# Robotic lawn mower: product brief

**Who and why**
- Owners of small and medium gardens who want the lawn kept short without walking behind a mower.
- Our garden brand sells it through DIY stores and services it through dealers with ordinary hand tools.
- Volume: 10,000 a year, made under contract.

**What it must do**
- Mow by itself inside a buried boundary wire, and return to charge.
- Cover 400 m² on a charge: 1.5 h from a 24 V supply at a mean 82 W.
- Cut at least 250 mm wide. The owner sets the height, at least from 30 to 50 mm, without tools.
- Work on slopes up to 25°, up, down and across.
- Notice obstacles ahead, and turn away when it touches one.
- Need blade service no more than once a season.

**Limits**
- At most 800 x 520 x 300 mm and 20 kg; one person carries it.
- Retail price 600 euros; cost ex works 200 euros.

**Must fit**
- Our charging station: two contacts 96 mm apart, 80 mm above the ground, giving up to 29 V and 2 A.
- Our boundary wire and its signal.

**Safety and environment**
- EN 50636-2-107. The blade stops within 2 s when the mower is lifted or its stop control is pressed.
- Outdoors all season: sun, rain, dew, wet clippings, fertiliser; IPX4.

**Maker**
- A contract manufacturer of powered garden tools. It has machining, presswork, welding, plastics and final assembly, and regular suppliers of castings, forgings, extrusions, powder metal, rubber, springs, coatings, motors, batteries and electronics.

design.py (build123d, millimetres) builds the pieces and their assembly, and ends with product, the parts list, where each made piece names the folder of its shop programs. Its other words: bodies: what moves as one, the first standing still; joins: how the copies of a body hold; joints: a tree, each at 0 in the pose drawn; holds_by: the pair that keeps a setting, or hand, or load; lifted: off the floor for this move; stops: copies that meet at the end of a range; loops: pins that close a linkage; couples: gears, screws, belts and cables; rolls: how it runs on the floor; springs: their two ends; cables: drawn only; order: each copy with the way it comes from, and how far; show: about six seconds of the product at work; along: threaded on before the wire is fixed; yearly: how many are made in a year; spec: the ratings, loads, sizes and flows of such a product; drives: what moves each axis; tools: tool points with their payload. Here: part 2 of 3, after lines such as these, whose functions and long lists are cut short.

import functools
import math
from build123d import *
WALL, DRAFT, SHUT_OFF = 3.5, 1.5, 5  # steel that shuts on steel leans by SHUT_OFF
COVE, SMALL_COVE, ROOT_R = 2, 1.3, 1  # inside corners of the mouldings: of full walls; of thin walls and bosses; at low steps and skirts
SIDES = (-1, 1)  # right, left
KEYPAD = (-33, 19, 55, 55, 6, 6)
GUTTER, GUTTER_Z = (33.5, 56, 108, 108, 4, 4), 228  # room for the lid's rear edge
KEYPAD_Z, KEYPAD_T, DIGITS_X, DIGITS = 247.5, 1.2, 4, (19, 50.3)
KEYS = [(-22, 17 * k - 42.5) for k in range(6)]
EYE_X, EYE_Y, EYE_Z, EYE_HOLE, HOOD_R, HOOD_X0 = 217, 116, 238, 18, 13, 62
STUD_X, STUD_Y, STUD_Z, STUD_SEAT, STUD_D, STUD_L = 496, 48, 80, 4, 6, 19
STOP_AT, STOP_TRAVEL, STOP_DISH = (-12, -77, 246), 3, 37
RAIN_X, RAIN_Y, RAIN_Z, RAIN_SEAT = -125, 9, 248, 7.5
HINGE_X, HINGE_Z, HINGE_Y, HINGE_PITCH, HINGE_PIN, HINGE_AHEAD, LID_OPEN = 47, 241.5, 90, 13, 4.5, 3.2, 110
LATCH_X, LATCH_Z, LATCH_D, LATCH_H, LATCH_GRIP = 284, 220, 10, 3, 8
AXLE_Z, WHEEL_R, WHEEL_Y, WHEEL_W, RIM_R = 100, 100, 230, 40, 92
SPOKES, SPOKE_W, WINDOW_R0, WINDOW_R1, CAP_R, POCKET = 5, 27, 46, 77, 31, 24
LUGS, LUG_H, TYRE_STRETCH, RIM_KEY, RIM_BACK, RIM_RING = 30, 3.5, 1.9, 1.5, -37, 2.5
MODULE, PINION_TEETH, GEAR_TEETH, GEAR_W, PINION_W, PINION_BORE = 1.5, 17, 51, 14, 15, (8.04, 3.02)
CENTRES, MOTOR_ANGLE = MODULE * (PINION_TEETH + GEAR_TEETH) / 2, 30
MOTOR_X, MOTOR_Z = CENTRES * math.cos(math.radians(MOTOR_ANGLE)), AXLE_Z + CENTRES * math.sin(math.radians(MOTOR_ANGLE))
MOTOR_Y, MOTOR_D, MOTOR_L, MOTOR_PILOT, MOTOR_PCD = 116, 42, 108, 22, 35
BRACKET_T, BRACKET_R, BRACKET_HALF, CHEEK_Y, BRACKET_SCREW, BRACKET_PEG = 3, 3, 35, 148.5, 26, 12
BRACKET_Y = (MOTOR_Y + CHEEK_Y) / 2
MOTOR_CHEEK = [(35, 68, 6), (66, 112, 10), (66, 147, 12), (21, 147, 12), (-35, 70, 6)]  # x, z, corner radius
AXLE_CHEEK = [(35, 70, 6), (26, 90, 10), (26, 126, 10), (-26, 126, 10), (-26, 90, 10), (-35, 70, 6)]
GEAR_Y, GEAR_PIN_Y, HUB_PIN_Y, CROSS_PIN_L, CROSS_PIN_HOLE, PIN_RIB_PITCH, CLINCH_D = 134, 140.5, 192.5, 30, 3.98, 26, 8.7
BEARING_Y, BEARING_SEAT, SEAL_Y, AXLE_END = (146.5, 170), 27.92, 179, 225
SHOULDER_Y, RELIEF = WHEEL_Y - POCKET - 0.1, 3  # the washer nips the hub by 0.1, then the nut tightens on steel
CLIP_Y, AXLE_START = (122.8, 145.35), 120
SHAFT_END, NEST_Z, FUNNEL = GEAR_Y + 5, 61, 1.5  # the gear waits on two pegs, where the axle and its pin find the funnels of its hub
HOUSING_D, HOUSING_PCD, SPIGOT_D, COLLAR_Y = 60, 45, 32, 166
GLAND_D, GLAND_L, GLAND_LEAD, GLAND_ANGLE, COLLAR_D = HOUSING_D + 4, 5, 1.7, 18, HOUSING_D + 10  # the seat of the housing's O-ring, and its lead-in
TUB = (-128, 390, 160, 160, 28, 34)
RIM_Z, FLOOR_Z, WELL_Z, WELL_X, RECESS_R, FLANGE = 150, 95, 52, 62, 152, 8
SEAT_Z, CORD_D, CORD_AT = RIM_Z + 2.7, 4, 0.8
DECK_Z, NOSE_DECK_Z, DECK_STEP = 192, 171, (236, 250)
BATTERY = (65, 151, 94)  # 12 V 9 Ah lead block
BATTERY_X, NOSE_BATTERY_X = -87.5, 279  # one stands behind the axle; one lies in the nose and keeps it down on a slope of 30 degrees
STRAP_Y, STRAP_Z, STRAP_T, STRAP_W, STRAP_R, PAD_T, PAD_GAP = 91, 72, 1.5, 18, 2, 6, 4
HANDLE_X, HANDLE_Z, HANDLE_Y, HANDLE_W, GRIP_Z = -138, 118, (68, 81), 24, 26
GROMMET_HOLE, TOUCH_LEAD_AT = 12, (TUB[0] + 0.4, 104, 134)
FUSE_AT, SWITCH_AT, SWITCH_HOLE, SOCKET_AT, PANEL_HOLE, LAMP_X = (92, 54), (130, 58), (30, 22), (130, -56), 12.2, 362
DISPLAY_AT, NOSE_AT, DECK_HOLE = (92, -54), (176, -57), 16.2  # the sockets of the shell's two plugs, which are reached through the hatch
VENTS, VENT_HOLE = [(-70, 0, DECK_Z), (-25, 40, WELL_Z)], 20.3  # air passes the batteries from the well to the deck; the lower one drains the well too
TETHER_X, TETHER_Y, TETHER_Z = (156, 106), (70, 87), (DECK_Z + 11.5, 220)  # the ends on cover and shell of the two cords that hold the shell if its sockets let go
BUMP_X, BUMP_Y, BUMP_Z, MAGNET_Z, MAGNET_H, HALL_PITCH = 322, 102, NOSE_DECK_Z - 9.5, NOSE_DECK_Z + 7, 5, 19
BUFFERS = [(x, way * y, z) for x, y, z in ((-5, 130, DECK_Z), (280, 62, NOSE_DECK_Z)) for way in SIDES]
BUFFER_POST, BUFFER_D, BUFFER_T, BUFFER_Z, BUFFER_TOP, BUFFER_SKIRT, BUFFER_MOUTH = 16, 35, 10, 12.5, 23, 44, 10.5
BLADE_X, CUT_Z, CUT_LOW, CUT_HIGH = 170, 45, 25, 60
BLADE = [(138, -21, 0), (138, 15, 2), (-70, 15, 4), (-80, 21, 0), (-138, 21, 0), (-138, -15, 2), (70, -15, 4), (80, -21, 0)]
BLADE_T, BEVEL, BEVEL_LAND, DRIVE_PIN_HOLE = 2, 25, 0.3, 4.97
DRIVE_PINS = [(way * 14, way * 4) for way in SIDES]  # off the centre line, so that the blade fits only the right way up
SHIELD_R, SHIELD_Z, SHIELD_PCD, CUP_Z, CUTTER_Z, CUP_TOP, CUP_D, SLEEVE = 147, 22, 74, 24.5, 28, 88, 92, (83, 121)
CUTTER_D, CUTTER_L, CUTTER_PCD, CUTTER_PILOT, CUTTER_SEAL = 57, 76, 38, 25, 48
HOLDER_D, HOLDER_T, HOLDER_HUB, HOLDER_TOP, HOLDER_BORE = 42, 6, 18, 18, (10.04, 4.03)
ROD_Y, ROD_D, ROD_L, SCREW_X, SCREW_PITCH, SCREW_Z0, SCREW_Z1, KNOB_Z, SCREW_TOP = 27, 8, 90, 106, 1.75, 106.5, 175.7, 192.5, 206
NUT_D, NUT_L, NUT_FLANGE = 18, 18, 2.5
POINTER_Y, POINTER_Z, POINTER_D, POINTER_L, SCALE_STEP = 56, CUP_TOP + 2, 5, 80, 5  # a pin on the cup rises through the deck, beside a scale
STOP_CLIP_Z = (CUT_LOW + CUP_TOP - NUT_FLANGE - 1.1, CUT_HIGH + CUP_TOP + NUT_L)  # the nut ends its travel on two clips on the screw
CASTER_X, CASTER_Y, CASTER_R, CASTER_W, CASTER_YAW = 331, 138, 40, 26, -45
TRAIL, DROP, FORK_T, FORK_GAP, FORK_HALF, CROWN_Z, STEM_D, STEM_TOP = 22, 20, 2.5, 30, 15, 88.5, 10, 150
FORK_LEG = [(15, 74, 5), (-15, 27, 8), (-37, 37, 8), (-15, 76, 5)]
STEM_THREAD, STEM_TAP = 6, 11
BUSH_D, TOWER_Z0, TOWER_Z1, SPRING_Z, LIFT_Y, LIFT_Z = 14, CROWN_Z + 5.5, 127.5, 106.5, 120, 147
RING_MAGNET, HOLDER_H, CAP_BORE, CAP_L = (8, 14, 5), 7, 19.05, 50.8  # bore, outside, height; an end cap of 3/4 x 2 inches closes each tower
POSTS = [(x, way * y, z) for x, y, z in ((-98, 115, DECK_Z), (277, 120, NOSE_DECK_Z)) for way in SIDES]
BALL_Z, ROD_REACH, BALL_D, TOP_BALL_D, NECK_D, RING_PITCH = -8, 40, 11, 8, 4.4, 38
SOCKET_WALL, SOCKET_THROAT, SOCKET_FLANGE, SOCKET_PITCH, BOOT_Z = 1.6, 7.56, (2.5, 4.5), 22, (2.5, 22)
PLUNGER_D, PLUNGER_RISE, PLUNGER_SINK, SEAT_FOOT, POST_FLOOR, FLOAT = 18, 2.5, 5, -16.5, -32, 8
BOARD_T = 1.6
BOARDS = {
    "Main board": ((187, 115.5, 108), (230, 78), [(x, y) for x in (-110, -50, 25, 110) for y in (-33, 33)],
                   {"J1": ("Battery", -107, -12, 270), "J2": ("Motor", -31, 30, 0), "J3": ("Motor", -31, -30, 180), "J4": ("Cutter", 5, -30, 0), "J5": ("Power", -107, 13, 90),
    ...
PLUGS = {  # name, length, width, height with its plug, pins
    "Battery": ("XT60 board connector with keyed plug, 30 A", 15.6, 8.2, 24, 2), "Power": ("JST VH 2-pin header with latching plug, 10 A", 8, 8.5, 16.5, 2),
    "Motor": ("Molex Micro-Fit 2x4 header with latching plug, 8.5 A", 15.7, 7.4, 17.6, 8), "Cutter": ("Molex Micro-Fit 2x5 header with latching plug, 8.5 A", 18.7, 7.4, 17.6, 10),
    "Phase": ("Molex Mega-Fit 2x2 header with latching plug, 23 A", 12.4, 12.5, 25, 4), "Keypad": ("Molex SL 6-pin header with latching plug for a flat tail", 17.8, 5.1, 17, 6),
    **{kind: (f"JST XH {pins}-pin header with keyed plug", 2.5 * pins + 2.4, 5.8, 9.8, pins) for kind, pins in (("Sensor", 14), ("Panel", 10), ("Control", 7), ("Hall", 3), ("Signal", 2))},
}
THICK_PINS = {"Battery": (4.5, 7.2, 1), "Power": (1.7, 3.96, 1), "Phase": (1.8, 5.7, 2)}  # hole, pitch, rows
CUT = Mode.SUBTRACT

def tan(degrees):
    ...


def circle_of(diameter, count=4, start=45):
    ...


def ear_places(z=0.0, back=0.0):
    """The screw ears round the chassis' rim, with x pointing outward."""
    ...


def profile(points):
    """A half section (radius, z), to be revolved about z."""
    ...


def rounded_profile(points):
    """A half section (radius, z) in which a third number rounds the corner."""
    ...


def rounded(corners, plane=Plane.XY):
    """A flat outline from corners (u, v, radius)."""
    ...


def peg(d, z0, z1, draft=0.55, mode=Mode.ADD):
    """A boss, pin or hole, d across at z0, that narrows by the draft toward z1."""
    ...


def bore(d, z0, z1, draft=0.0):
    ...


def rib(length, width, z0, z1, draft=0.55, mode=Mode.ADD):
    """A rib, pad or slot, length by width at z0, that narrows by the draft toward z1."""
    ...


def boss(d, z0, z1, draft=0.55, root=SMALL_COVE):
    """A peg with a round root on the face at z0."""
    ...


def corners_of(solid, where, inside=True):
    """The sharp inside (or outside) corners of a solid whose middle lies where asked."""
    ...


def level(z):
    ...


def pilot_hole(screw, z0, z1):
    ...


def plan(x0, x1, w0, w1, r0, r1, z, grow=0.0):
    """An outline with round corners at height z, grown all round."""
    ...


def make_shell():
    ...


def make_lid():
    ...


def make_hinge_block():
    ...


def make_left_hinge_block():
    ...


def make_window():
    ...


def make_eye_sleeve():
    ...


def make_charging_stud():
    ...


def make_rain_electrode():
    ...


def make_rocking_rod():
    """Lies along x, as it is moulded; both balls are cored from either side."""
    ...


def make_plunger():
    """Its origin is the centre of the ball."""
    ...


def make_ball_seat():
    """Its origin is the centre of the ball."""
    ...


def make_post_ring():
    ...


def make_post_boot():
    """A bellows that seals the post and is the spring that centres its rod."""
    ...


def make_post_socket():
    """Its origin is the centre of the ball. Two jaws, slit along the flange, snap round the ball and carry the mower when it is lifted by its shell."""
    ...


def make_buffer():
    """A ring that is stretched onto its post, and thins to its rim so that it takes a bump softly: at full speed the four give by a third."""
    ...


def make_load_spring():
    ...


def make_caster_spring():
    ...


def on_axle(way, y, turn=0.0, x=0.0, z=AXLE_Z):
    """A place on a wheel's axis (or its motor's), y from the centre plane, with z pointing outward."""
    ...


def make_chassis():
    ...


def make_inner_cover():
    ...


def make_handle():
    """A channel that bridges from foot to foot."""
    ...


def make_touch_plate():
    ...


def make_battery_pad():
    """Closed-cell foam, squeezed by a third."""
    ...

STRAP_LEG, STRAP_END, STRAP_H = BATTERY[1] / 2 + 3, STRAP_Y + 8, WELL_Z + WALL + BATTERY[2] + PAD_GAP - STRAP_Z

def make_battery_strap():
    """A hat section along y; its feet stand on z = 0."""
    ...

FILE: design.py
# ---- Wheel drive

def teeth(count, backlash):
    """The outline of an involute spur gear of 20 degrees, with a tooth on the x axis."""
    pitch = MODULE * count / 2
    base, tip, root = pitch * math.cos(math.radians(20)), pitch + MODULE, pitch - 1.25 * MODULE
    involute = lambda r: math.sqrt(max((r / base) ** 2 - 1, 0)) - math.acos(min(base / r, 1))
    half = lambda r: (math.pi * MODULE / 2 - backlash) / (2 * pitch) + involute(pitch) - involute(r)
    at = lambda r, angle: Vector(r * math.cos(angle), r * math.sin(angle))
    radii, edges = [root + (tip - root) * k / 6 for k in range(7)], []
    for k in range(count):
        a, step = 2 * math.pi * k / count, 2 * math.pi / count
        edges += [Edge.make_spline([at(r, a - half(r)) for r in radii]), Edge.make_three_point_arc(at(tip, a - half(tip)), at(tip, a), at(tip, a + half(tip))),
                  Edge.make_spline([at(r, a + half(r)) for r in radii[::-1]]), Edge.make_three_point_arc(at(root, a + half(root)), at(root - 0.1, a + step / 2), at(root, a + step - half(root)))]
    return Face(Wire(edges))


def flatted(d, flat):
    """A round with one flat, that far from the axis on +x."""
    half = math.sqrt(d * d / 4 - flat * flat)
    return Face(Wire([Edge.make_three_point_arc((flat, half), (-d / 2, 0), (flat, -half)), Edge.make_line((flat, -half), (flat, half))]))


def flatted_mouth(d, flat, z, depth):
    """The lead-in of a flatted bore whose mouth lies at z."""
    return Solid.make_loft([flatted(d + 2 * grow, flat + grow).outer_wire().moved(Pos(0, 0, at)) for grow, at in ((abs(depth), z), (0, z + depth))], ruled=True)


PINION_MOUTH, HOLDER_MOUTH = (*PINION_BORE, 0, 0.5), (*HOLDER_BORE, HOLDER_TOP, -0.3)


def make_pinion():
    with BuildPart() as pinion:
        extrude(teeth(PINION_TEETH, 0.1), PINION_W)
        extrude(flatted(*PINION_BORE), PINION_W, mode=CUT)
        add(flatted_mouth(*PINION_MOUTH), mode=CUT)
    return pinion.part


def make_wheel_gear():
    half, start, end = GEAR_W / 2, CLIP_Y[0] + 1.2 - GEAR_Y, CLIP_Y[1] - 0.3 - GEAR_Y
    with BuildPart() as gear:
        extrude(teeth(GEAR_TEETH, 0.2), half, both=True)
        for way, hub_end in zip(SIDES, (start, end)):
            bore(66.5, way * half, way * 1.6, 2)
            peg(18.4, way * 1.6, hub_end, 1)
            with PolarLocations(21, 6):
                rib(25, 2.2, way * 1.6, way * (half - 1), 1)
        rib(9.6, CROSS_PIN_L + 6.5, 1.6, end, 1)
        for hub_end in (start, end):
            bore(12.35, hub_end, 0, 0.55)
        bore(12.2 + 2 * FUNNEL, end, end - FUNNEL, 45)
        rib(4.3, CROSS_PIN_L + 1, end, 1.4, 0.55, CUT)
        rib(4.1 + 2 * FUNNEL, CROSS_PIN_L + 0.8 + 2 * FUNNEL, end, end - FUNNEL, 45, CUT)
    return gear.part


def bracket(way):
    """A U of sheet: the inner cheek carries the gearmotor, the outer one the bearing housing."""
    t, r, base = BRACKET_T, BRACKET_R, WELL_Z + WALL
    top = base + t + r
    section = [(MOTOR_Y, top + 1, 0), (MOTOR_Y, base, r + t), (CHEEK_Y, base, r + t), (CHEEK_Y, top + 1, 0), (CHEEK_Y - t, top + 1, 0), (CHEEK_Y - t, base + t, r), (MOTOR_Y + t, base + t, r), (MOTOR_Y + t, top + 1, 0)]
    with BuildPart() as part:
        extrude(rounded(section, Plane.YZ), BRACKET_HALF, both=True)
        for cheek, y in ((MOTOR_CHEEK, MOTOR_Y), (AXLE_CHEEK, CHEEK_Y - t)):
            extrude(rounded([(-BRACKET_HALF, top, 0), (BRACKET_HALF, top, 0), *cheek], Plane.XZ.offset(-y)), t, dir=(0, 1, 0))
        for place, pilot, pcd, hole in ((on_axle(1, MOTOR_Y, 0, MOTOR_X, MOTOR_Z), MOTOR_PILOT + 0.1, MOTOR_PCD, 4.5), (on_axle(1, CHEEK_Y - t), SPIGOT_D + 0.25, HOUSING_PCD, 3)):
            with Locations(place):
                bore(pilot, 0, t)
                with Locations(*circle_of(pcd)):
                    bore(hole, 0, t)
        for x, d in ((BRACKET_SCREW, CLINCH_D), (BRACKET_PEG, 5.1)):
            with Locations(*[(end * x, BRACKET_Y) for end in SIDES]):
                bore(d, base, base + t)
        if way < 0:
            mirror(about=Plane.XZ, mode=Mode.REPLACE)
    return part.part


def make_left_bracket():
    return bracket(1)


def make_right_bracket():
    return bracket(-1)


def make_bearing_housing():
    """z = 0 is the face on the bracket. Seats for two 6001 bearings and a 15 x 30 x 7 lip seal."""
    r, inner, outer, end, lip = HOUSING_D / 2, BEARING_Y[0] + 8 - CHEEK_Y, BEARING_Y[1] - CHEEK_Y, SEAL_Y + 7.5 - CHEEK_Y, COLLAR_Y + 0.2 - CHEEK_Y
    seat, shoulder, step = BEARING_SEAT / 2, GLAND_D / 2 - 0.2, COLLAR_Y - GLAND_LEAD - CHEEK_Y  # the shoulder keeps the O-ring behind the collar's lead-in
    section = [(14.4, -2.5), (SPIGOT_D / 2 - 0.4, -2.5), (SPIGOT_D / 2, -2), (SPIGOT_D / 2, 0), (r - 0.8, 0), (r - 0.14, 1.5), (r, step, 0.3), (shoulder, step), (shoulder + 0.05, lip, 0.5), (r + 4, lip), (r + 4, lip + 2.3),
               (r - 0.5, lip + 2.3), (r - 2.5, lip + 0.3), (r - 2.8, 3.5), (17.2, 3.5), (16.85, end), (15.4, end), (15.04, end - 0.5), (14.92, end - 7.5), (14.4, end - 7.5), (seat, outer + 7.5), (seat, outer), (12.6, outer), (12.4, inner), (seat, inner), (seat, -2)]
    with BuildPart() as housing:
        revolve(rounded_profile(section), Axis.Z)
        with PolarLocations(22, 4):
            rib(11.6, 2.2, 3.5, lip)
        fillet(corners_of(housing.part, lambda at: 3 < at.Z < lip - 1 and math.hypot(at.X, at.Y) > SPIGOT_D / 2), SMALL_COVE)
        with Locations(*circle_of(HOUSING_PCD)):
            bore(3.4, 0, 3.5)
    return housing.part


def axle_profile():
    """(radius, y): gear seat with two grooves for DIN 6799 clips, 6001 bearing seats, the land of seal and hub, and an M12 thread behind a relief."""
    groove = lambda y, r0, r1: [(r0, y - 0.03), (4.5, y - 0.03), (4.5, y + 1.13), (r1, y + 1.13)]
    land = BEARING_Y[1] + 8
    return [(0, AXLE_START), (4.8, AXLE_START), (5.98, AXLE_START + 1.2), *groove(CLIP_Y[0], 5.98, 5.98), *groove(CLIP_Y[1], 5.98, 6.005), (6.005, land), (7.5, land), (7.5, SHOULDER_Y - 0.6), (7.2, SHOULDER_Y),
            (4.7, SHOULDER_Y), (4.7, SHOULDER_Y + RELIEF), (6, SHOULDER_Y + RELIEF), (6, AXLE_END - 1.2), (4.8, AXLE_END), (0, AXLE_END)]


def make_axle():
    """z = 0 is the inner end."""
    with BuildPart() as axle:
        revolve(profile([(r, y - AXLE_START) for r, y in axle_profile()]), Axis.Z)
        with Locations(*[Location((0, 0, y - AXLE_START), (90, 0, 0)) for y in (GEAR_PIN_Y, HUB_PIN_Y)]):
            bore(CROSS_PIN_HOLE, -9, 9)
    return axle.part


# ---- Wheels

def wheel_window(grow, z):
    """The window between two spokes, on -y."""
    with BuildSketch() as window:
        Circle(WINDOW_R1 + grow)
        Circle(WINDOW_R0 - grow, mode=CUT)
        apex = (SPOKE_W / 2 - grow) / math.sin(math.pi / SPOKES)
        Polygon((0, -apex), (-80 * tan(180 / SPOKES), -apex - 80), (80 * tan(180 / SPOKES), -apex - 80), align=None, mode=Mode.INTERSECT)
        fillet(window.vertices(), 5 + grow)
    return window.face().outer_wire().moved(Pos(0, 0, z))


def hub_notches():
    """Openings at the foot of the cap's pocket, under which the cap's barbs catch."""
    with BuildPart() as notches:
        with GridLocations(2 * CAP_R + 2.5, 0, 2, 1):
            rib(7.9, 11.4, -POCKET - 4.9, 3.1 - POCKET, SHUT_OFF)
    return notches.solids()


def make_hub():
    """z = 0 is the outer face; a spoke stands on +y."""
    foot, slot = HUB_PIN_Y - 3.5 - WHEEL_Y, HUB_PIN_Y + 2 - WHEEL_Y
    face = [(7, -POCKET), (CAP_R, -POCKET), (CAP_R + 0.3, -1), (CAP_R + 1.3, 0), (37, 0), (40, -2), (79, -2), (82, 0), (RIM_R - 2, 0), (RIM_R - 0.4, -1.5), (RIM_R, RIM_BACK + 2), (RIM_R + RIM_RING, RIM_BACK + 2), (RIM_R + RIM_RING, RIM_BACK)]
    back = [(RIM_R - 2.6, RIM_BACK), (RIM_R - 3.4, -3, SMALL_COVE), (84, -3), (81, -5), (39, -5), (36, -3), (CAP_R + 3.2, -3, SMALL_COVE), (CAP_R + 2.8, -POCKET - WALL), (11, -POCKET - WALL, SMALL_COVE), (10.8, foot), (7, foot)]
    with BuildPart() as hub:
        revolve(rounded_profile(face + back), Axis.Z)
        with PolarLocations(0, SPOKES):
            add(Solid.make_loft([wheel_window(2.8, -3), wheel_window(0.2, -20)], ruled=True))
        fillet(corners_of(hub.part, level(-5)), SMALL_COVE)
        with PolarLocations(0, SPOKES):
            add(Solid.make_loft([wheel_window(0.3, 0), wheel_window(-2.6, -21)], ruled=True), mode=CUT)
        with PolarLocations((WINDOW_R0 + WINDOW_R1) / 2 + 1, SPOKES, 90):
            rib(35, 13, -4, -8.5, 10)
            rib(32, 9, -1, -5.5, 15, CUT)
        for radius, length in ((40, 14), (83.5, 12)):  # ribs behind the face
            with PolarLocations(radius, SPOKES, -90):
                rib(length, 2, -3, -19)
        with PolarLocations(20, 4, 45):
            rib(22, 2.2, -POCKET - WALL, foot + 6)
        with PolarLocations(RIM_R - 0.5, LUGS // 2, 180 / LUGS):  # keys under the tyre
            rib(2 * RIM_KEY + 1, 2.6, RIM_BACK + 2, -10)
        rib(9.6, CROSS_PIN_L + 6, -POCKET - WALL, foot)
        with GridLocations(0, PIN_RIB_PITCH, 1, 2):  # ribs back the slot's walls where the pin's ends bear
            rib(PIN_RIB_PITCH + 4, 2.2, -POCKET - WALL, foot)
        for end in (foot, -POCKET):
            bore(15.35, end, (foot - POCKET) / 2, 0.55)
        bore(16.2, foot, foot + 0.5, 45)
        rib(4.25, CROSS_PIN_L + 1, foot, slot, 0.55, CUT)
        with GridLocations(0, PIN_RIB_PITCH, 1, 2):
            bore(4, slot, -POCKET - WALL, 0.55)
        add(hub_notches(), mode=CUT)
    return hub.part


def pry_notch():
    """Takes a screwdriver's blade under the cap's face."""
    with BuildPart() as notch:
        with Locations((0, CAP_R)):
            rib(8, 7, 2, -6, SHUT_OFF)
    return notch.part


def make_hub_cap():
    r = CAP_R - 0.1
    with BuildPart() as cap:
        revolve(profile([(0, 0.5), (r - 5, 0), (r - 1.5, -0.6), (r - 0.3, -2), (r, 2 - POCKET), (r - 0.3, -POCKET), (r - 1.8, -POCKET), (r - 2.3, -2.6), (0, -1.7)]), Axis.Z)
        for turn in (0, 180):  # barbs, with backs of 45 degrees that let go when the cap is prised
            extrude(Rot(0, 0, turn) * profile([(r - 1, 0.2 - POCKET), (r - 0.3, 0.2 - POCKET), (r + 0.6, 1.9 - POCKET), (r + 0.6, 2.5 - POCKET), (r - 0.4, 3.5 - POCKET), (r - 1, 3.5 - POCKET)]), 3, both=True)
        add(pry_notch(), mode=CUT)
    return cap.part


def make_tyre():
    """z = 0 is the wheel's outer face. It is stretched over the rim, and its hooks close behind the rim's ring."""
    back, inside = -WHEEL_W, RIM_R - TYRE_STRETCH
    step = [(inside + RIM_RING, back), (inside + RIM_RING, RIM_BACK + 2), (inside, RIM_BACK + 2)]
    with BuildPart() as tyre:
        revolve(profile([(inside - 0.4, -1.5), (WHEEL_R - 2, -1.5), (WHEEL_R, -3.5), (WHEEL_R, -7), (WHEEL_R, back + 1.5), (WHEEL_R - 1.5, back), *step]), Axis.Z)
        with PolarLocations(WHEEL_R + 5 - LUG_H, LUGS):
            rib(10, 9, back - 1, -7, 0.55, CUT)
        with PolarLocations(inside - 1, LUGS // 2, 180 / LUGS):  # grooves for the rim's keys
            rib(2 * RIM_KEY + 2, 2.7, RIM_BACK + 1, -9, 0.55, CUT)
        with PolarLocations(inside + RIM_RING, LUGS // 2, -180 / LUGS):  # hooks
            rib(4, 12, RIM_BACK, back)
    return tyre.part


# ---- Casters

def make_caster_fork():
    """On the swivel axis, with z = 0 on the lawn; the wheel trails on -x."""
    t, inner, bend = FORK_T, FORK_GAP / 2, CROWN_Z - 2 * FORK_T
    half = [(inner + t, CROWN_Z, 2 * t), (inner + t, bend - 1, 0), (inner, bend - 1, 0), (inner, CROWN_Z - t, t)]
    with BuildPart() as fork:
        extrude(rounded([*half, *[(-y, z, r) for y, z, r in half[::-1]]], Plane.YZ), FORK_HALF, both=True)
        for y in (inner, -inner - t):
            extrude(rounded([(-FORK_HALF, bend, 0), (FORK_HALF, bend, 0), *FORK_LEG], Plane.XZ.offset(-y)), t, dir=(0, 1, 0))
        bore(STEM_THREAD + 0.1, CROWN_Z - t, CROWN_Z)
        with Locations(Location((-TRAIL, 0, CASTER_R), (90, 0, 0))):
            bore(8.2, -inner - t, inner + t)
    return fork.part


STEM_PROFILE = [(0, -10.5), (STEM_THREAD / 2 - 0.6, -10.5), (STEM_THREAD / 2, -9.9), (STEM_THREAD / 2, 0), (8, 0), (8, 3), (STEM_D / 2, 3), (STEM_D / 2, STEM_TOP - CROWN_Z - 0.6), (STEM_D / 2 - 0.6, STEM_TOP - CROWN_Z), (0, STEM_TOP - CROWN_Z)]
PIN_GRIP = FORK_GAP + 2 * FORK_T + 0.3
CASTER_PIN_PROFILE = [(0, -2.5), (5.5, -2.5), (6, -2), (6, 0), (4, 0), (4, PIN_GRIP), (3.5, PIN_GRIP), (3.5, PIN_GRIP + 1), (4, PIN_GRIP + 1), (4, PIN_GRIP + 2.5), (3.4, PIN_GRIP + 3.1), (0, PIN_GRIP + 3.1)]


def make_caster_stem():
    """z = 0 is the face on the fork's crown."""
    with BuildPart() as stem:
        revolve(profile(STEM_PROFILE), Axis.Z)
        top = STEM_TOP - CROWN_Z
        revolve(profile([(0, top), (2.5, top), (2.5, top - STEM_TAP), (2.1, top - STEM_TAP), (2.1, top - STEM_TAP - 3), (0, top - STEM_TAP - 4.26)]), Axis.Z, mode=CUT)
    return stem.part


def make_caster_pin():
    with BuildPart() as pin:
        revolve(profile(CASTER_PIN_PROFILE), Axis.Z)
    return pin.part


def make_caster_wheel():
    w, hub = CASTER_W / 2, FORK_GAP / 2 - 0.4
    with BuildPart() as wheel:
        with BuildSketch(Plane.XZ):
            with BuildLine():
                side = [(CASTER_R - 1.5, w), (CASTER_R - 3.5, w), (CASTER_R - 3.7, 1.5), (7, 1.5), (6.7, hub), (4.7, hub), (4.25, hub - 0.5)]
                Polyline(*side, (4.11, 0), *[(r, -z) for r, z in side[::-1]])
                ThreePointArc((CASTER_R - 1.5, -w), (CASTER_R, 0), (CASTER_R - 1.5, w))
            make_face()
        revolve(axis=Axis.Z)
        for way in SIDES:
            with PolarLocations(21.7, 6):
                rib(31, 2, way * 1.5, way * (w - 2))
    return wheel.part


def make_caster_bush():
    """z = 0 is the underside of the flange."""
    r, seat = STEM_D / 2 + 0.08, BUSH_D / 2 + 0.025
    with BuildPart() as bush:
        revolve(profile([(r + 0.5, 2.5), (9, 2.5), (9, 0), (seat, 0), (seat - 0.09, -9.4), (seat - 0.6, -10), (r + 0.5, -10), (r + 0.11, -9.5), (r, 2)]), Axis.Z)
    return bush.part


def make_magnet_holder():
    inner, outer, top, seat = RING_MAGNET[0] / 2, RING_MAGNET[1] / 2, HOLDER_H, HOLDER_H - RING_MAGNET[2]
    with BuildPart() as holder:
        revolve(profile([(2.65, 0), (outer + 1.6, 0), (outer + 1.5, top), (outer + 0.4, top), (outer + 0.1, top - 0.4), (outer + 0.05, seat), (inner - 0.05, seat), (inner - 0.15, top), (2.65, top)]), Axis.Z)
    return holder.part


# ---- Cutter and cutting height, with z = 0 at the blade's edge

def make_blade():
    run = (BLADE_T - BEVEL_LAND) / tan(BEVEL)
    with BuildPart() as blade:
        extrude(rounded(BLADE), BLADE_T)
        bore(6.6, 0, BLADE_T)
        with Locations(*DRIVE_PINS):
            bore(5.2, 0, BLADE_T)
        for way in SIDES:  # the edges lead when it turns clockwise from above, which tightens its screw
            tip, edge = (way * v for v in BLADE[0][:2])
            extrude(Plane.YZ * Face(Wire.make_polygon([(edge, BEVEL_LAND), (edge, BLADE_T), (edge + way * run, BLADE_T)])), abs(tip), dir=(way, 0, 0), mode=CUT)
    return blade.part


def make_blade_holder():
    with BuildPart() as holder:
        peg(HOLDER_D, BLADE_T, BLADE_T + HOLDER_T, 0)
        peg(HOLDER_HUB, BLADE_T + HOLDER_T, HOLDER_TOP, 0)
        extrude(flatted(*HOLDER_BORE), HOLDER_TOP, mode=CUT)
        add(flatted_mouth(*HOLDER_MOUTH), mode=CUT)
        with Locations(*DRIVE_PINS):
            bore(DRIVE_PIN_HOLE, BLADE_T, BLADE_T + HOLDER_T)
    return holder.part


def make_motor_cup():
    """The screw lifts it midway between its two guide sleeves, so that the slide can't jam."""
    r, arm = CUP_D / 2, SCREW_X - BLADE_X
    lean, lobes, plate = (CUP_TOP - CUP_Z) * tan(0.55), [(arm, way * ROD_Y) for way in SIDES], CUP_TOP + WALL
    with BuildPart() as cup:
        with BuildSketch(Plane.XY.offset(CUP_TOP)):
            Circle(r + 3)
            with Locations((arm / 2, 0)):
                SlotCenterToCenter(-arm, 26)
                Rectangle(-arm, 2 * ROD_Y + 17)
            with Locations((arm, 0)):
                SlotCenterToCenter(2 * ROD_Y, 17, rotation=90)
            with Locations((0, POINTER_Y / 2)):
                SlotCenterToCenter(POINTER_Y, 13, rotation=90)
        extrude(amount=WALL)
        revolve(profile([(0, CUP_Z), (r - lean - 1, CUP_Z), (r - lean, CUP_Z + 1.5), (r, CUP_TOP), (0, CUP_TOP)]), Axis.Z)
        fillet(corners_of(cup.part, level(CUP_TOP)), SMALL_COVE)
        with Locations((arm, 0)):
            rib(2.4, 2 * ROD_Y, plate, CUP_TOP + 10)
        with Locations(*[(arm / 2, y) for y in (-ROD_Y, 0, ROD_Y)]):
            rib(-arm, 2.4, plate, CUP_TOP + 10)
        fillet(corners_of(cup.part, level(plate)), ROOT_R)
        with Locations(*lobes):
            boss(13.6, plate, SLEEVE[1])
            boss(13.6, CUP_TOP, SLEEVE[0])
        with Locations((arm, 0)):
            boss(NUT_D + 5.4, plate, CUP_TOP + NUT_L, root=ROOT_R)
        boss(CUP_D, plate, CUP_TOP + 10, 1)
        with Locations((0, POINTER_Y)):
            boss(POINTER_D + 5.5, plate, POINTER_Z + 12, root=ROOT_R)
            bore(POINTER_D - 0.05, POINTER_Z + 12, POINTER_Z)
            bore(POINTER_D + 1, POINTER_Z + 12, POINTER_Z + 11.4, 45)
        bore(CUP_D - 2 * 2.6, CUP_TOP + 10, CUTTER_Z, 0.6)
        fillet(corners_of(cup.part, level(CUTTER_Z)), SMALL_COVE)
        with Locations(*lobes):
            bore(ROD_D + 0.2, *SLEEVE)
            bore(ROD_D + 1.2, SLEEVE[0], SLEEVE[0] + 0.6, 45)
        with Locations((arm, 0)):
            bore(NUT_D, CUP_TOP, CUP_TOP + NUT_L)
        bore(CUTTER_PILOT + 0.1, CUP_Z, CUTTER_Z)
        inside, deep = CUTTER_SEAL / 2 - 0.25, CUTTER_Z - 1.15  # groove of the O-ring under the motor's flange
        revolve(profile([(inside, CUTTER_Z), (inside, deep), (inside + 2, deep), (inside + 2, CUTTER_Z)]), Axis.Z, mode=CUT)
        with Locations(*circle_of(CUTTER_PCD, start=0)):
            bore(4.4, CUP_Z, CUTTER_Z)
        with Locations(*circle_of(SHIELD_PCD)):
            boss(8.6, CUTTER_Z, CUP_Z + 16.5)
            pilot_hole(4.2, CUP_Z, CUP_Z + 14.5)
    return cup.part


def make_blade_shield():
    r, top = SHIELD_R, CUP_Z
    with BuildPart() as shield:
        revolve(profile([(25, SHIELD_Z), (25, top), (r - 24, top), (r - 8, top - 5), (r - 1, top - 13), (r, -1.5), (r, -4), (r - 2.5, -4), (r - 3.5, top - 14), (r - 9.5, top - 7.1), (r - 24.4, SHIELD_Z)]), Axis.Z)
        revolve(profile([(CUP_D / 2 - 0.3, top), (CUP_D / 2 + 1.8, top), (CUP_D / 2 + 1.6, top + 5), (CUP_D / 2 - 0.1, top + 5)]), Axis.Z)
        with PolarLocations(84.5, 12):
            rib(75, 1.8, top, top + 4, 1)
        with Locations(*circle_of(SHIELD_PCD)):
            bore(4.6, SHIELD_Z, top)
    return shield.part


def height_screw_profile():
    """(radius, z): two journals of 8 and an M12 thread between them, with two grooves for DIN 6799 clips; z = 0 is the lower shoulder."""
    r, top, foot, end = ROD_D / 2, SCREW_Z1 - SCREW_Z0, FLOOR_Z + WALL + 0.5 - SCREW_Z0, SCREW_TOP - SCREW_Z0
    grooves = [(radius, z - SCREW_Z0 + rise) for z in STOP_CLIP_Z for radius, rise in ((6, -0.03), (4.5, -0.03), (4.5, 1.13), (6, 1.13))]
    return [(0, foot), (r - 0.5, foot), (r, foot + 0.5), (r, 0), (5.2, 0), (6, 0.8), *grooves, (6, top - 0.8), (5.2, top), (r, top), (r, end - 0.5), (r - 0.5, end), (0, end)]


KNOB_FLAT, KNOB_TAP = 3.2, 9


def make_height_screw():
    end = SCREW_TOP - SCREW_Z0
    with BuildPart() as screw:
        revolve(profile(height_screw_profile()), Axis.Z)
        with Locations((KNOB_FLAT + 1, 0)):
            rib(2, 10, KNOB_Z - SCREW_Z0, end, 0, CUT)
        revolve(profile([(0, end), (2, end), (2, end - KNOB_TAP), (1.65, end - KNOB_TAP), (1.65, end - KNOB_TAP - 2.5), (0, end - KNOB_TAP - 3.5)]), Axis.Z, mode=CUT)
    return screw.part


NUT_PROFILE = [(0, -NUT_FLANGE), (11, -NUT_FLANGE), (11, 0), (NUT_D / 2 + 0.02, 0), (NUT_D / 2 + 0.02, NUT_L - 1), (NUT_D / 2 - 0.6, NUT_L), (0, NUT_L)]


def make_height_nut():
    with BuildPart() as nut:
        revolve(profile(NUT_PROFILE), Axis.Z)
        bore(12, -NUT_FLANGE, NUT_L)
    return nut.part


def make_height_knob():
    """z = 0 is the foot of the hub."""
    seat = SCREW_TOP - KNOB_Z
    with BuildPart() as knob:
        revolve(rounded_profile([(2.2, seat), (2.2, seat + 2.5), (5, seat + 2.5, 0.8), (5.2, 22.5), (20, 22.5), (22, 20.5), (22.5, 1), (20.2, 1), (19.7, 20, SMALL_COVE), (7.5, 20, SMALL_COVE), (6.8, 0), (2.2, 0)]), Axis.Z)
        with PolarLocations(22.5, 12):
            rib(3, 4, 1, 19.5, 1)
        extrude(flatted(ROD_D + 0.32, KNOB_FLAT + 0.16), seat, dir=(0, 0, 1), taper=0.55, mode=CUT)
    return knob.part


# ---- Boards

def board(name):
    _, size, holes, plugs = BOARDS[name]
    with BuildPart() as bare:
        with BuildSketch():
            RectangleRounded(*size, 2)
            with Locations(*holes):
                Circle(1.6, mode=CUT)
            for kind, x, y, turn in plugs.values():
                if kind in THICK_PINS:
                    hole, pitch, rows = THICK_PINS[kind]
                    with Locations(Location((x, y), turn)), GridLocations(pitch, pitch, 2, rows):
                        Circle(hole / 2, mode=CUT)
                if kind == "Phase":  # the two pegs of a Mega-Fit header
                    with Locations(Location((x, y), turn)), Locations(*[(end * 8.02, -3.175) for end in SIDES]):
                        Circle(1.5, mode=CUT)
        extrude(amount=BOARD_T)
    return bare.part


def make_main_board():
    return board("Main board")


def make_cutter_board():
    return board("Cutter board")


def make_sensor_board():
    return board("Sensor board")


def make_display_board():
    return board("Display board")



def lathed(*points):
    with BuildPart() as part:
        revolve(profile(points), Axis.Z)
    return part.part


def ring(inside, outside, z0, z1):
    return lathed((inside / 2, z0), (outside / 2, z0), (outside / 2, z1), (inside / 2, z1))


def screw(d, length, head, height, tip=0.5):
    """A screw with a round head and a recess; a thread-forming one has a long tip."""
    with BuildPart() as part:
        revolve(profile([(0, -length), (d / 2 - tip / 2, -length), (d / 2, tip - length), (d / 2, 0), (head / 2, 0), (head / 2, height * 0.6), (head * 0.36, height), (0, height)]), Axis.Z)
        with BuildSketch(Plane.XY.offset(height)):
            RegularPolygon(d * 0.4, 6)
        extrude(amount=-height / 2, mode=CUT)
    return part.part


def tapping(d, length):
    return screw(d, length, 1.9 * d, 0.83 * d, 0.8 * d)


def nut(d, flats, height):
    with BuildPart() as part:
        with BuildSketch():
            RegularPolygon(flats / 2, 6, major_radius=False)
            Circle(d / 2, mode=CUT)
        extrude(amount=height)
    return part.part


def lock_nut(d, flats, height, top):
    with BuildPart() as part:
        add(nut(d, flats, height))
        add(lathed((d / 2, height), (0.47 * flats, height), (0.4 * flats, top), (d / 2, top)))
    return part.part


def e_clip(groove, outside, thickness):
    with BuildPart() as part:
        add(ring(groove, outside, 0, thickness))
        with Locations((outside / 2, 0)):
            rib(outside, groove * 0.85, 0, thickness, 0, CUT)
    return part.part


def dowel(d, length):
    return lathed((0, 0), (d * 0.4, 0), (d / 2, d * 0.1), (d / 2, length - d * 0.1), (d * 0.4, length), (0, length))


def o_ring(inside, cord):
    with BuildPart() as part:
        Torus((inside + cord) / 2, cord / 2)
    return part.part


def seal_cord():
    path = plan(*TUB, (RIM_Z + SEAT_Z) / 2, CORD_AT).outer_wire()
    with BuildPart() as part:
        with BuildSketch(Plane(path @ 0, z_dir=path % 0)):
            Circle(CORD_D / 2)
        sweep(path=path)
    return part.part


def gearmotor_case():
    r = MOTOR_D / 2
    with BuildPart() as part:
        revolve(profile([(4.05, 2), (MOTOR_PILOT / 2, 2), (MOTOR_PILOT / 2, 0), (r, 0), (r, -44), (r - 1, -44), (r - 1, -47), (r, -47), (r, 1 - MOTOR_L), (r - 1, -MOTOR_L), (0, -MOTOR_L), (0, -14.1), (4.05, -14.1)]), Axis.Z)
        with Locations(*circle_of(MOTOR_PCD)):
            bore(4, 0, -9)
    return part.part


def flatted_shaft(d, z0, z1, flat, start):
    with BuildPart() as part:
        peg(d, z0, start, 0)
        extrude(Plane.XY.offset(start) * flatted(d, flat), z1 - start, dir=(0, 0, 1))
    return part.part


def cutter_motor_case():
    r, top = CUTTER_D / 2, CUTTER_Z + CUTTER_L
    with BuildPart() as part:
        revolve(profile([(6.05, CUTTER_Z - 2), (CUTTER_PILOT / 2, CUTTER_Z - 2), (CUTTER_PILOT / 2, CUTTER_Z), (r, CUTTER_Z), (r, CUTTER_Z + 12), (r - 0.6, CUTTER_Z + 12), (r - 0.6, top - 18), (r, top - 18),
                         (r, top - 2), (r - 2, top), (0, top), (0, CUTTER_Z + 30.1), (6.05, CUTTER_Z + 30.1)]), Axis.Z)
        with Locations(*circle_of(CUTTER_PCD, start=0)):
            bore(4, CUTTER_Z, CUTTER_Z + 9)
    return part.part


def cutter_motor_shaft():
    with BuildPart() as part:
        peg(12, HOLDER_TOP, CUTTER_Z + 30, 0)
        extrude(Plane.XY.offset(BLADE_T + 0.5) * flatted(10, 4), HOLDER_TOP - BLADE_T - 0.5, dir=(0, 0, 1))
        bore(6, BLADE_T, BLADE_T + 16)
    return part.part


TAB_X, TAB_Y, TAB_H = 22, 63, 5
MINUS, PLUS = SIDES  # the poles of a block, along its x


def battery():
    with BuildPart() as part:
        Box(*BATTERY, align=(Align.CENTER, Align.CENTER, Align.MIN))
        fillet(part.edges().filter_by(Axis.Z), 3)
        with Locations(*[(end * TAB_X, TAB_Y, BATTERY[2]) for end in SIDES]):
            rib(6.3, 8, 0, TAB_H, 0)
    return part.part


def hall_switch():
    with BuildPart() as part:
        with BuildSketch():
            RectangleRounded(25.5, 11, 2)
            with GridLocations(HALL_PITCH, 0, 2, 1):
                Circle(1.6, mode=CUT)
        extrude(amount=3)
    return part.part


def plug(kind):
    _, length, width, height, _ = PLUGS[kind]
    with BuildPart() as part:
        rib(length, width, 0, height * 0.6, 0)
        rib(length - 1.6, width - 1.6, height * 0.6, height, 0)
        with Locations((0, width / 2 - 0.8)):
            rib(3, 1.6, height * 0.6, height * 0.9, 0)
    return part.part


SWITCH_TAB, FUSE_TAB, DECK_SOCKET_L, ELBOW = (5, 28), (7.3, 30.5), 18, (30, 17)  # where the leads end: out from the middle, and away from the deck


def rocker_switch():
    length, width = SWITCH_HOLE
    with BuildPart() as part:
        rib(length + 4, width + 4, 0, 3, 0)
        rib(length + 0.06, width + 0.06, 0, -19, 0)
        rib(2 * SWITCH_TAB[0] + 1, 6.3, -19, -SWITCH_TAB[1], 0)
        extrude(profile([(-12, 3), (12, 3), (12, 9), (-12, 5)]), 8, both=True)
    return part.part


def fuse_holder():
    with BuildPart() as part:
        add(lathed((0, 14), (7.5, 14), (8, 3), (10, 3), (10, 0), (8, 0), (8, -12), (6, -12), (6, -36), (0, -36)))
        rib(2 * FUSE_TAB[0], 1, 3.15 - FUSE_TAB[1], -3.15 - FUSE_TAB[1], 0)
    return part.part


def deck_socket():
    """Comes from below with its leads on; its flange and seal bear under the deck."""
    return lathed((0, 2), (5.5, 2), (5.5, 10), (8, 10), (8, -WALL), (10.5, -WALL), (10.5, -WALL - 3), (7, -WALL - 3), (7, -DECK_SOCKET_L), (0, -DECK_SOCKET_L))


def deck_plug():
    """Its ring screws onto the socket; the leads leave along x."""
    reach, z = ELBOW
    with BuildPart() as part:
        add(lathed((0, 3), (5.4, 3), (5.4, 10), (8, 10), (8, 4.5), (9.5, 4.5), (9.5, 11), (7, 11), (7, z + 5), (5.5, z + 6.5), (0, z + 6.5)))
        with Locations(Location((0, 0, z), (0, 90, 0))):
            peg(11, 0, reach, 0)
    return part.part

def vent_nut():
    with BuildPart() as part:
        add(nut(20, 24, 5))
        with PolarLocations(12, 3, 30):
            rib(6, 4, 0, 2, 0, CUT)
    return part.part


def grommet(d):
    """A plug for a 12 mm hole, with a bore that grips a lead or wipes a pin."""
    r = GROMMET_HOLE / 2
    return lathed((d / 2, 2), (r + 1, 2), (r + 1.5, 0), (r, 0), (r, -WALL), (r + 0.8, -WALL), (r, -WALL - 2.5), (d / 2, -WALL - 2.5))


def end_cap():
    r = CAP_BORE / 2
    return lathed((r, 0), (r + 1.3, 0), (r + 1.3, CAP_L), (r, CAP_L + 1.3), (0, CAP_L + 1.3), (0, CAP_L), (r, CAP_L))


def push_latch():
    r = LATCH_D / 2
    return lathed((0, LATCH_H), (4, LATCH_H), (4, 1), (7, 1), (7, 0), (r, 0), (r, -LATCH_GRIP - 0.1), (r + 0.45, -LATCH_GRIP - 0.1), (r, -LATCH_GRIP - 3), (r, -24), (0, -24))


def ring_terminal(hole):
    with BuildPart() as part:
        add(ring(hole, hole + 4, 0, 0.8))
        with Locations((hole / 2 + 4, 0)):
            rib(7, 3.6, 0, 0.8, 0)
    return part.part


def keypad():
    """One closed foil, glued all round, with a clear window over the digits."""
    with BuildPart() as part:
        extrude(plan(*KEYPAD, 0), KEYPAD_T)
        with Locations(*KEYS):
            peg(11, KEYPAD_T, KEYPAD_T + 0.4, 60)
        with Locations((DIGITS_X, 0)):
            rib(DIGITS[0] + 1.5, DIGITS[1] + 1.5, KEYPAD_T, KEYPAD_T + 0.3, 60)
    return part.part


def digits():
    with BuildPart() as part:
        rib(*DIGITS, 0, KEYPAD_Z - 0.1 - BOARDS["Display board"][0][2] - BOARD_T, 0)
    return part.part


def lamp():
    with BuildPart() as part:
        add(lathed((0, 0), (2.9, 0), (2.9, 1), (2.5, 1), (2.5, 6.1), (1.8, 7.9), (0, 8.6)))
        rib(3, 0.5, 0, -4, 0)
    return part.part


# ---- Where the pieces stand; of each pair, copy 1 is on the right

WHEEL_TURN = MOTOR_ANGLE - 180 / GEAR_TEETH  # a tooth gap faces the pinion
FORWARD, FLIP = Rot(0, 90, 0), Rot(180, 0, 0)
CUTTER = Pos(BLADE_X, 0, CUT_Z)
HANDLE = Location(Plane((HANDLE_X, 0, HANDLE_Z), x_dir=(0, 1, 0), z_dir=(-1, 0, 0)))
CASTERS = [Location((CASTER_X, way * CASTER_Y, 0), (0, 0, CASTER_YAW)) for way in SIDES]
CASTER_AXLES = [place * Location((-TRAIL, 0, CASTER_R), (90, 0, 0)) for place in CASTERS]
STUDS = [Pos(STUD_X, way * STUD_Y, STUD_Z) * FORWARD for way in SIDES]
EYES = [Pos(EYE_X, way * EYE_Y, EYE_Z) * FORWARD for way in SIDES]
HINGES = [Pos(HINGE_X, way * HINGE_Y, GUTTER_Z) for way in SIDES]
LIFTS = [Pos(CASTER_X, way * LIFT_Y, LIFT_Z) for way in SIDES]
BUMPS = [Pos(BUMP_X, way * BUMP_Y, BUMP_Z) * FLIP for way in SIDES]
BATTERIES = [Pos(BATTERY_X, 0, WELL_Z + WALL), Location((NOSE_BATTERY_X + BATTERY[2] / 2, 0, FLOOR_Z + WALL + BATTERY[0] / 2), (0, -90, 0))]
BRACKET_BOLTS = [Pos(end * BRACKET_SCREW, way * BRACKET_Y, WELL_Z) for way in SIDES for end in SIDES]
DISPLAY_PLUG, NOSE_PLUG = Location((*DISPLAY_AT, DECK_Z), (0, 0, 180)), Pos(*NOSE_AT, DECK_Z)
BREATHERS = [Pos(VENTS[0]), Pos(VENTS[1]) * FLIP]
TETHER_EYES = [Location((TETHER_X[0], way * TETHER_Y[0], TETHER_Z[0]), (0, 0, 180)) for way in SIDES] + [Pos(TETHER_X[1], way * TETHER_Y[1], TETHER_Z[1]) * FLIP for way in SIDES]  # on the cover, then on the shell
SOCKETS = [(name, ref, kind) for name, (_, _, _, plugs) in BOARDS.items() for ref, (kind, *_) in plugs.items()]


def on_wheels(y, turn=WHEEL_TURN):
    return [on_axle(way, y, turn) for way in SIDES]


def on_motors(y, turn=0.0):
    return [on_axle(way, y, turn, MOTOR_X, MOTOR_Z) for way in SIDES]


def on_posts(z):
    return [Pos(x, y, deck + z) for x, y, deck in POSTS]


def spread(places, points, z=0.0):
    return [place * Pos(x, y, z) for place in places for x, y in points]


def socket_place(name, ref):
    """A header stands on its board; those of the display board hang under it."""
    (x, y, z), _, _, plugs = BOARDS[name]
    _, u, v, turn = plugs[ref]
    place = Location((x + u, y + v, z), (0, 0, turn))
    return place * FLIP if name == "Display board" else place * Pos(0, 0, BOARD_T)


def sockets_of(kind):
    return [socket_place(name, ref) for name, ref, other in SOCKETS if other == kind]


def board_screws(*names):
    return [place for name in names for place in spread([Pos(BOARDS[name][0])], BOARDS[name][2], BOARD_T * (name != "Display board"))]


if __name__ == "__main__":
    pair = lambda pitch: [(-pitch / 2, 0), (pitch / 2, 0)]
    copies = lambda piece, places: [place * piece for place in places]
    across = lambda length: Rot(90, 0, 0) * Pos(0, 0, -length / 2)
    upward = lambda places: [place * FLIP for place in places]
    assembly = Compound(children=[
        Location() * make_chassis(),  # Chassis-1
        Location() * make_inner_cover(),  # Inner cover-1
        Location() * seal_cord(),  # Seal cord-1
        *copies(tapping(4.2, 16), ear_places(SEAT_Z + WALL)),  # Cover screw
        HANDLE * make_handle(),  # Handle-1
        HANDLE * Pos(0, 0, GRIP_Z + WALL) * make_touch_plate(),  # Touch plate-1
        *copies(tapping(4.2, 13), spread([HANDLE], [(way * y, 0) for way in SIDES for y in HANDLE_Y], WALL)),  # Handle screw
        *copies(battery(), BATTERIES),  # Battery
        *copies(make_battery_pad(), [Pos(BATTERY_X, 0, STRAP_Z + STRAP_H - PAD_T), Pos(NOSE_BATTERY_X, 0, NOSE_DECK_Z - WALL - PAD_T)]),  # Battery pad
        Pos(BATTERY_X, 0, STRAP_Z) * make_battery_strap(),  # Battery strap-1
        *copies(tapping(4.2, 16), [Pos(BATTERY_X, way * STRAP_Y, STRAP_Z + STRAP_T) for way in SIDES]),  # Strap screw
        Location() * make_right_bracket(),  # Right bracket-1
        Location() * make_left_bracket(),  # Left bracket-1
        *copies(lathed((3, -0.9), (CLINCH_D / 2, -0.9), (CLINCH_D / 2, 0), (5.5, 0), (5.5, 4), (3, 4)), spread(BRACKET_BOLTS, [(0, 0)], WALL + BRACKET_T)),  # Bracket nut
        *copies(ring(6, 11, -1, 0), BRACKET_BOLTS),  # Sealing washer
        *copies(screw(6, 12, 10.5, 3.3), upward(spread(BRACKET_BOLTS, [(0, 0)], -1))),  # Bracket screw
        *copies(gearmotor_case(), on_motors(MOTOR_Y)),  # Gearmotor
        *copies(flatted_shaft(8, -14, SHAFT_END - MOTOR_Y, 3, GEAR_Y - PINION_W / 2 - MOTOR_Y), on_motors(MOTOR_Y, 180 + MOTOR_ANGLE)),  # Gearmotor shaft
        *copies(screw(4, 10, 7, 4), spread(on_motors(MOTOR_Y + BRACKET_T), circle_of(MOTOR_PCD))),  # Gearmotor screw
        *copies(make_pinion(), on_motors(GEAR_Y - PINION_W / 2, 180 + MOTOR_ANGLE)),  # Pinion
        *copies(make_wheel_gear(), on_wheels(GEAR_Y)),  # Wheel gear
        *copies(make_axle(), on_wheels(AXLE_START)),  # Axle
        *copies(e_clip(9, 18.5, 1.1), on_wheels(CLIP_Y[0], -90) + on_wheels(CLIP_Y[1], -90)),  # Axle clip
        *copies(dowel(4, CROSS_PIN_L), [place * across(CROSS_PIN_L) for place in on_wheels(GEAR_PIN_Y)]),  # Gear pin
        *copies(dowel(4, CROSS_PIN_L), [place * across(CROSS_PIN_L) for place in on_wheels(HUB_PIN_Y)]),  # Hub pin
        *copies(make_bearing_housing(), on_wheels(CHEEK_Y, 0)),  # Bearing housing
        *copies(ring(3, 6, 0, 1), spread(on_wheels(CHEEK_Y, 0), circle_of(HOUSING_PCD), 3.5)),  # Housing washer
        *copies(screw(3, 8, 5.5, 3), spread(on_wheels(CHEEK_Y, 0), circle_of(HOUSING_PCD), 4.5)),  # Housing screw
        *copies(o_ring(HOUSING_D - 0.5, 2.5), on_wheels(COLLAR_Y - (GLAND_LEAD + GLAND_L) / 2)),  # Housing O-ring
        *copies(ring(17.2, 28, 0, 8), [place for y in BEARING_Y for place in on_wheels(y)]),  # Bearing outer ring
        *copies(ring(12, 17.1, 0, 8), [place for y in BEARING_Y for place in on_wheels(y)]),  # Bearing inner ring
        *copies(lathed((7.5, 1.5), (7.5, 2.5), (8.8, 5.2), (7.5, 6.4), (7.5, 7), (15, 7), (15, 0), (13.5, 0), (13.5, 5.5), (10.3, 5.5), (8.6, 1.5)), on_wheels(SEAL_Y)),  # Axle seal
        *copies(make_hub(), on_wheels(WHEEL_Y)),  # Hub
        *copies(make_tyre(), on_wheels(WHEEL_Y)),  # Tyre
        *copies(ring(13, 24, 0, 2.5), on_wheels(WHEEL_Y - POCKET)),  # Wheel washer
        *copies(lock_nut(12, 18, 10.8, 14.4), on_wheels(WHEEL_Y - POCKET + 2.5)),  # Wheel nut
        *copies(make_hub_cap(), on_wheels(WHEEL_Y)),  # Hub cap
        *copies(make_caster_bush(), [place * Pos(0, 0, TOWER_Z0) * FLIP for place in CASTERS] + [place * Pos(0, 0, TOWER_Z1) for place in CASTERS]),  # Caster bush
        *copies(make_caster_spring(), [place * Pos(0, 0, CROWN_Z) for place in CASTERS]),  # Caster spring
        *copies(make_caster_fork(), CASTERS),  # Caster fork
        *copies(make_caster_stem(), [place * Pos(0, 0, CROWN_Z) for place in CASTERS]),  # Caster stem
        *copies(lock_nut(STEM_THREAD, 10, 5.2, 7), [place * Pos(0, 0, CROWN_Z - FORK_T) * FLIP for place in CASTERS]),  # Stem nut
        *copies(make_caster_wheel(), CASTER_AXLES),  # Caster wheel
        *copies(make_caster_pin(), [place * Pos(0, 0, -FORK_GAP / 2 - FORK_T) for place in CASTER_AXLES]),  # Caster pin
        *copies(e_clip(7, 14, 0.9), [place * Pos(0, 0, PIN_GRIP + 0.05 - FORK_GAP / 2 - FORK_T) * Rot(0, 0, 90) for place in CASTER_AXLES]),  # Caster clip
        *copies(make_magnet_holder(), [place * Pos(0, 0, STEM_TOP) for place in CASTERS]),  # Magnet holder
        *copies(ring(*RING_MAGNET[:2], 0, RING_MAGNET[2]), [place * Pos(0, 0, STEM_TOP + HOLDER_H - RING_MAGNET[2]) for place in CASTERS]),  # Ring magnet
        *copies(screw(5, 16, 9.5, 2.75), [place * Pos(0, 0, STEM_TOP + HOLDER_H) for place in CASTERS]),  # Stem screw
        *copies(end_cap(), [place * Pos(0, 0, SPRING_Z + WALL) for place in CASTERS]),  # Tower cap
        *copies(hall_switch(), LIFTS),  # Lift sensor
        *copies(hall_switch(), BUMPS),  # Bump sensor
        *copies(tapping(2.9, 9.5), spread(LIFTS + BUMPS, pair(HALL_PITCH), 3)),  # Sensor screw
        Pos(BLADE_X, 0, FLOOR_Z + WALL) * lathed((45.2, 0.5), (47, 4), (47, 7), (50.15, 7), (50.15, 0), (47.6, 0), (47.6, 2), (45.9, 0.2)),  # Wiper ring-1
        *copies(dowel(ROD_D, ROD_L), [Pos(SCREW_X, way * ROD_Y, FLOOR_Z + WALL) for way in SIDES]),  # Guide rod
        Pos(SCREW_X, 0, SCREW_Z0) * make_height_screw(),  # Height screw-1
        Pos(SCREW_X, 0, CUT_Z + CUP_TOP) * make_height_nut(),  # Height nut-1
        *copies(e_clip(9, 18.5, 1.1), [Pos(SCREW_X, 0, z) for z in STOP_CLIP_Z]),  # Stop clip
        Pos(SCREW_X, 0, DECK_Z - 1.2) * o_ring(7.8, 1.5),  # Screw O-ring-1
        Pos(SCREW_X, 0, KNOB_Z) * make_height_knob(),  # Height knob-1
        Pos(SCREW_X, 0, SCREW_TOP + 2.5) * screw(4, 10, 8, 3.1),  # Knob screw-1
        CUTTER * make_motor_cup(),  # Motor cup-1
        CUTTER * Pos(0, POINTER_Y, POINTER_Z) * dowel(POINTER_D, POINTER_L),  # Height pointer-1
        CUTTER * Pos(0, 0, CUTTER_Z - 0.575) * o_ring(CUTTER_SEAL, 1.5),  # Motor O-ring-1
        CUTTER * cutter_motor_case(),  # Cutter motor-1
        CUTTER * cutter_motor_shaft(),  # Cutter motor shaft-1
        *copies(screw(4, 10, 7, 4), upward(spread([CUTTER], circle_of(CUTTER_PCD, start=0), CUP_Z))),  # Cutter motor screw
        CUTTER * make_blade_shield(),  # Blade shield-1
        *copies(tapping(4.2, 16), upward(spread([CUTTER], circle_of(SHIELD_PCD), SHIELD_Z))),  # Shield screw
        CUTTER * make_blade_holder(),  # Blade holder-1
        *copies(dowel(5, 8), spread([CUTTER], DRIVE_PINS)),  # Drive pin
        CUTTER * make_blade(),  # Blade-1
        CUTTER * ring(6.5, 10.8, -1.8, 0),  # Blade washer-1
        CUTTER * Pos(0, 0, -1.8) * FLIP * screw(6, 16, 10.5, 3.3),  # Blade screw-1
        Pos(BOARDS["Main board"][0]) * make_main_board(),  # Main board-1
        Pos(BOARDS["Cutter board"][0]) * make_cutter_board(),  # Cutter board-1
        Pos(BOARDS["Sensor board"][0]) * make_sensor_board(),  # Sensor board-1
        Pos(BOARDS["Display board"][0]) * make_display_board(),  # Display board-1
        *copies(tapping(2.9, 9.5), board_screws("Main board", "Cutter board", "Sensor board") + upward(board_screws("Display board"))),  # Board screw
        *copies(plug("Battery"), sockets_of("Battery")),  # Battery plug
        *copies(plug("Power"), sockets_of("Power")),  # Power plug
        *copies(plug("Motor"), sockets_of("Motor")),  # Motor plug
        *copies(plug("Cutter"), sockets_of("Cutter")),  # Cutter plug
        *copies(plug("Phase"), sockets_of("Phase")),  # Phase plug
        *copies(plug("Sensor"), sockets_of("Sensor")),  # Sensor plug
        *copies(plug("Panel"), sockets_of("Panel")),  # Panel plug
        *copies(plug("Control"), sockets_of("Control")),  # Control plug
        *copies(plug("Keypad"), sockets_of("Keypad")),  # Keypad plug
        *copies(plug("Hall"), sockets_of("Hall")),  # Hall plug
        *copies(plug("Signal"), sockets_of("Signal")),  # Signal plug
        Pos(*SWITCH_AT, DECK_Z) * rocker_switch(),  # Main switch-1
        Pos(*FUSE_AT, DECK_Z) * fuse_holder(),  # Fuse holder-1
        Pos(*SOCKET_AT, DECK_Z) * lathed((0, 2), (4.5, 2), (4.5, 8), (6, 8), (6, 2), (7.5, 2), (7.5, 0), (6, 0), (6, -10), (3, -10), (3, -16), (0, -16)),  # Charge socket-1
        Pos(*SOCKET_AT, DECK_Z + 2) * lathed((6, 0), (7.5, 0), (7.5, 8), (6.5, 9), (0, 9), (0, 7), (6, 7)),  # Socket cap-1
        Pos(*SOCKET_AT, DECK_Z - WALL) * FLIP * nut(12, 15, 3),  # Panel nut-1
        DISPLAY_PLUG * deck_socket(),  # Display socket-1
        DISPLAY_PLUG * deck_plug(),  # Display plug-1
        NOSE_PLUG * deck_socket(),  # Nose socket-1
        NOSE_PLUG * deck_plug(),  # Nose plug-1
        *copies(nut(16, 19, 4), [Pos(*FUSE_AT, DECK_Z - WALL) * FLIP, DISPLAY_PLUG, NOSE_PLUG]),  # Deck nut
        *copies(lathed((0, 7), (11, 7), (12.5, 5.5), (12.5, 0), (10, 0), (10, -10), (6, -10), (6, 4), (0, 4)), BREATHERS),  # Vent
        *copies(vent_nut(), upward(spread(BREATHERS, [(0, 0)], -WALL))),  # Vent nut
        Pos(LAMP_X, 0, NOSE_DECK_Z - WALL - 1) * lamp(),  # Status lamp-1
        Pos(BLADE_X, POINTER_Y, DECK_Z) * grommet(POINTER_D - 1),  # Grommet-1
        Location(TOUCH_LEAD_AT, (0, -90 - DRAFT, 0)) * grommet(1.2),  # Lead grommet-1
        *copies(make_buffer(), [Pos(x, y, deck + BUFFER_Z) for x, y, deck in BUFFERS]),  # Buffer
        *copies(make_load_spring(), on_posts(POST_FLOOR)),  # Load spring
        *copies(make_ball_seat(), on_posts(BALL_Z)),  # Ball seat
        *copies(make_plunger(), on_posts(BALL_Z)),  # Plunger
        *copies(make_rocking_rod(), [place * Rot(0, -90, 0) for place in on_posts(BALL_Z)]),  # Rocking rod
        *copies(make_post_ring(), on_posts(0)),  # Post ring
        *copies(tapping(3.5, 13), spread(on_posts(2.5), pair(RING_PITCH))),  # Post screw
        *copies(make_post_boot(), on_posts(0)),  # Post boot
        *copies(make_post_socket(), on_posts(BALL_Z + ROD_REACH)),  # Post socket
        *copies(tapping(2.9, 9.5), upward(spread(on_posts(BALL_Z + ROD_REACH), [(0, way * SOCKET_PITCH / 2) for way in SIDES], SOCKET_FLANGE[0]))),  # Socket screw
        *copies(ring_terminal(4.3), TETHER_EYES),  # Tether eye
        *copies(tapping(4.2, 13), spread(TETHER_EYES, [(0, 0)], 0.8)),  # Tether screw
        Location() * make_shell(),  # Shell-1
        Location() * make_lid(),  # Lid-1
        HINGES[0] * make_hinge_block(),  # Hinge block-1
        HINGES[1] * make_left_hinge_block(),  # Left hinge block-1
        *copies(tapping(2.9, 13), upward([Pos(HINGE_X + HINGE_AHEAD, way * (HINGE_Y - k * HINGE_PITCH), GUTTER_Z - WALL) for way in SIDES for k in (0, 1)])),  # Hinge screw
        Pos(LATCH_X, 0, LATCH_Z) * push_latch(),  # Lid latch-1
        Pos(LATCH_X, 0, LATCH_Z + LATCH_H) * lathed((0, 0), (5, 0), (5, 1), (0, 1)),  # Latch strike-1
        Location() * make_window(),  # Front window-1
        Pos(0, 0, KEYPAD_Z) * keypad(),  # Keypad-1
        Pos(DIGITS_X, 0, BOARDS["Display board"][0][2] + BOARD_T) * digits(),  # LED display-1
        Pos(STOP_AT) * lathed((5, 1), (9.5, 1), (9.5, 0), (8, 0), (8, -12), (7.5, -12), (7.5, -30), (0, -30), (0, -11), (6, -11), (6, -6), (5, -6)),  # Stop switch-1
        Pos(STOP_AT) * lathed((0, 11.5), (7, 11.3), (10, 10.8), (11, 10), (11, 4), (4.95, 4), (4.95, -6), (5.9, -6), (5.9, -7.9), (0, -7.9)),  # Stop button-1
        Pos(STOP_AT) * Pos(0, 0, -WALL) * FLIP * nut(16, 19, 4),  # Stop nut-1
        *copies(make_eye_sleeve(), EYES),  # Ultrasonic sleeve
        *copies(lathed((0, 0.5), (7.5, 0.5), (8, 0), (8, -11), (0, -11)), EYES),  # Ultrasonic head
        *copies(make_charging_stud(), STUDS),  # Charging stud
        *copies(ring_terminal(5.3), [place * Pos(0, 0, -STUD_SEAT) * FLIP * Rot(0, 0, 90 * way) for place, way in zip(STUDS, SIDES)]),  # Stud terminal
        *copies(lock_nut(5, 8, 4.7, 6.2), [place * Pos(0, 0, -STUD_SEAT - 0.8) * FLIP for place in STUDS]),  # Stud nut
        *copies(make_rain_electrode(), [Pos(RAIN_X, way * RAIN_Y, RAIN_Z) for way in SIDES]),  # Rain electrode
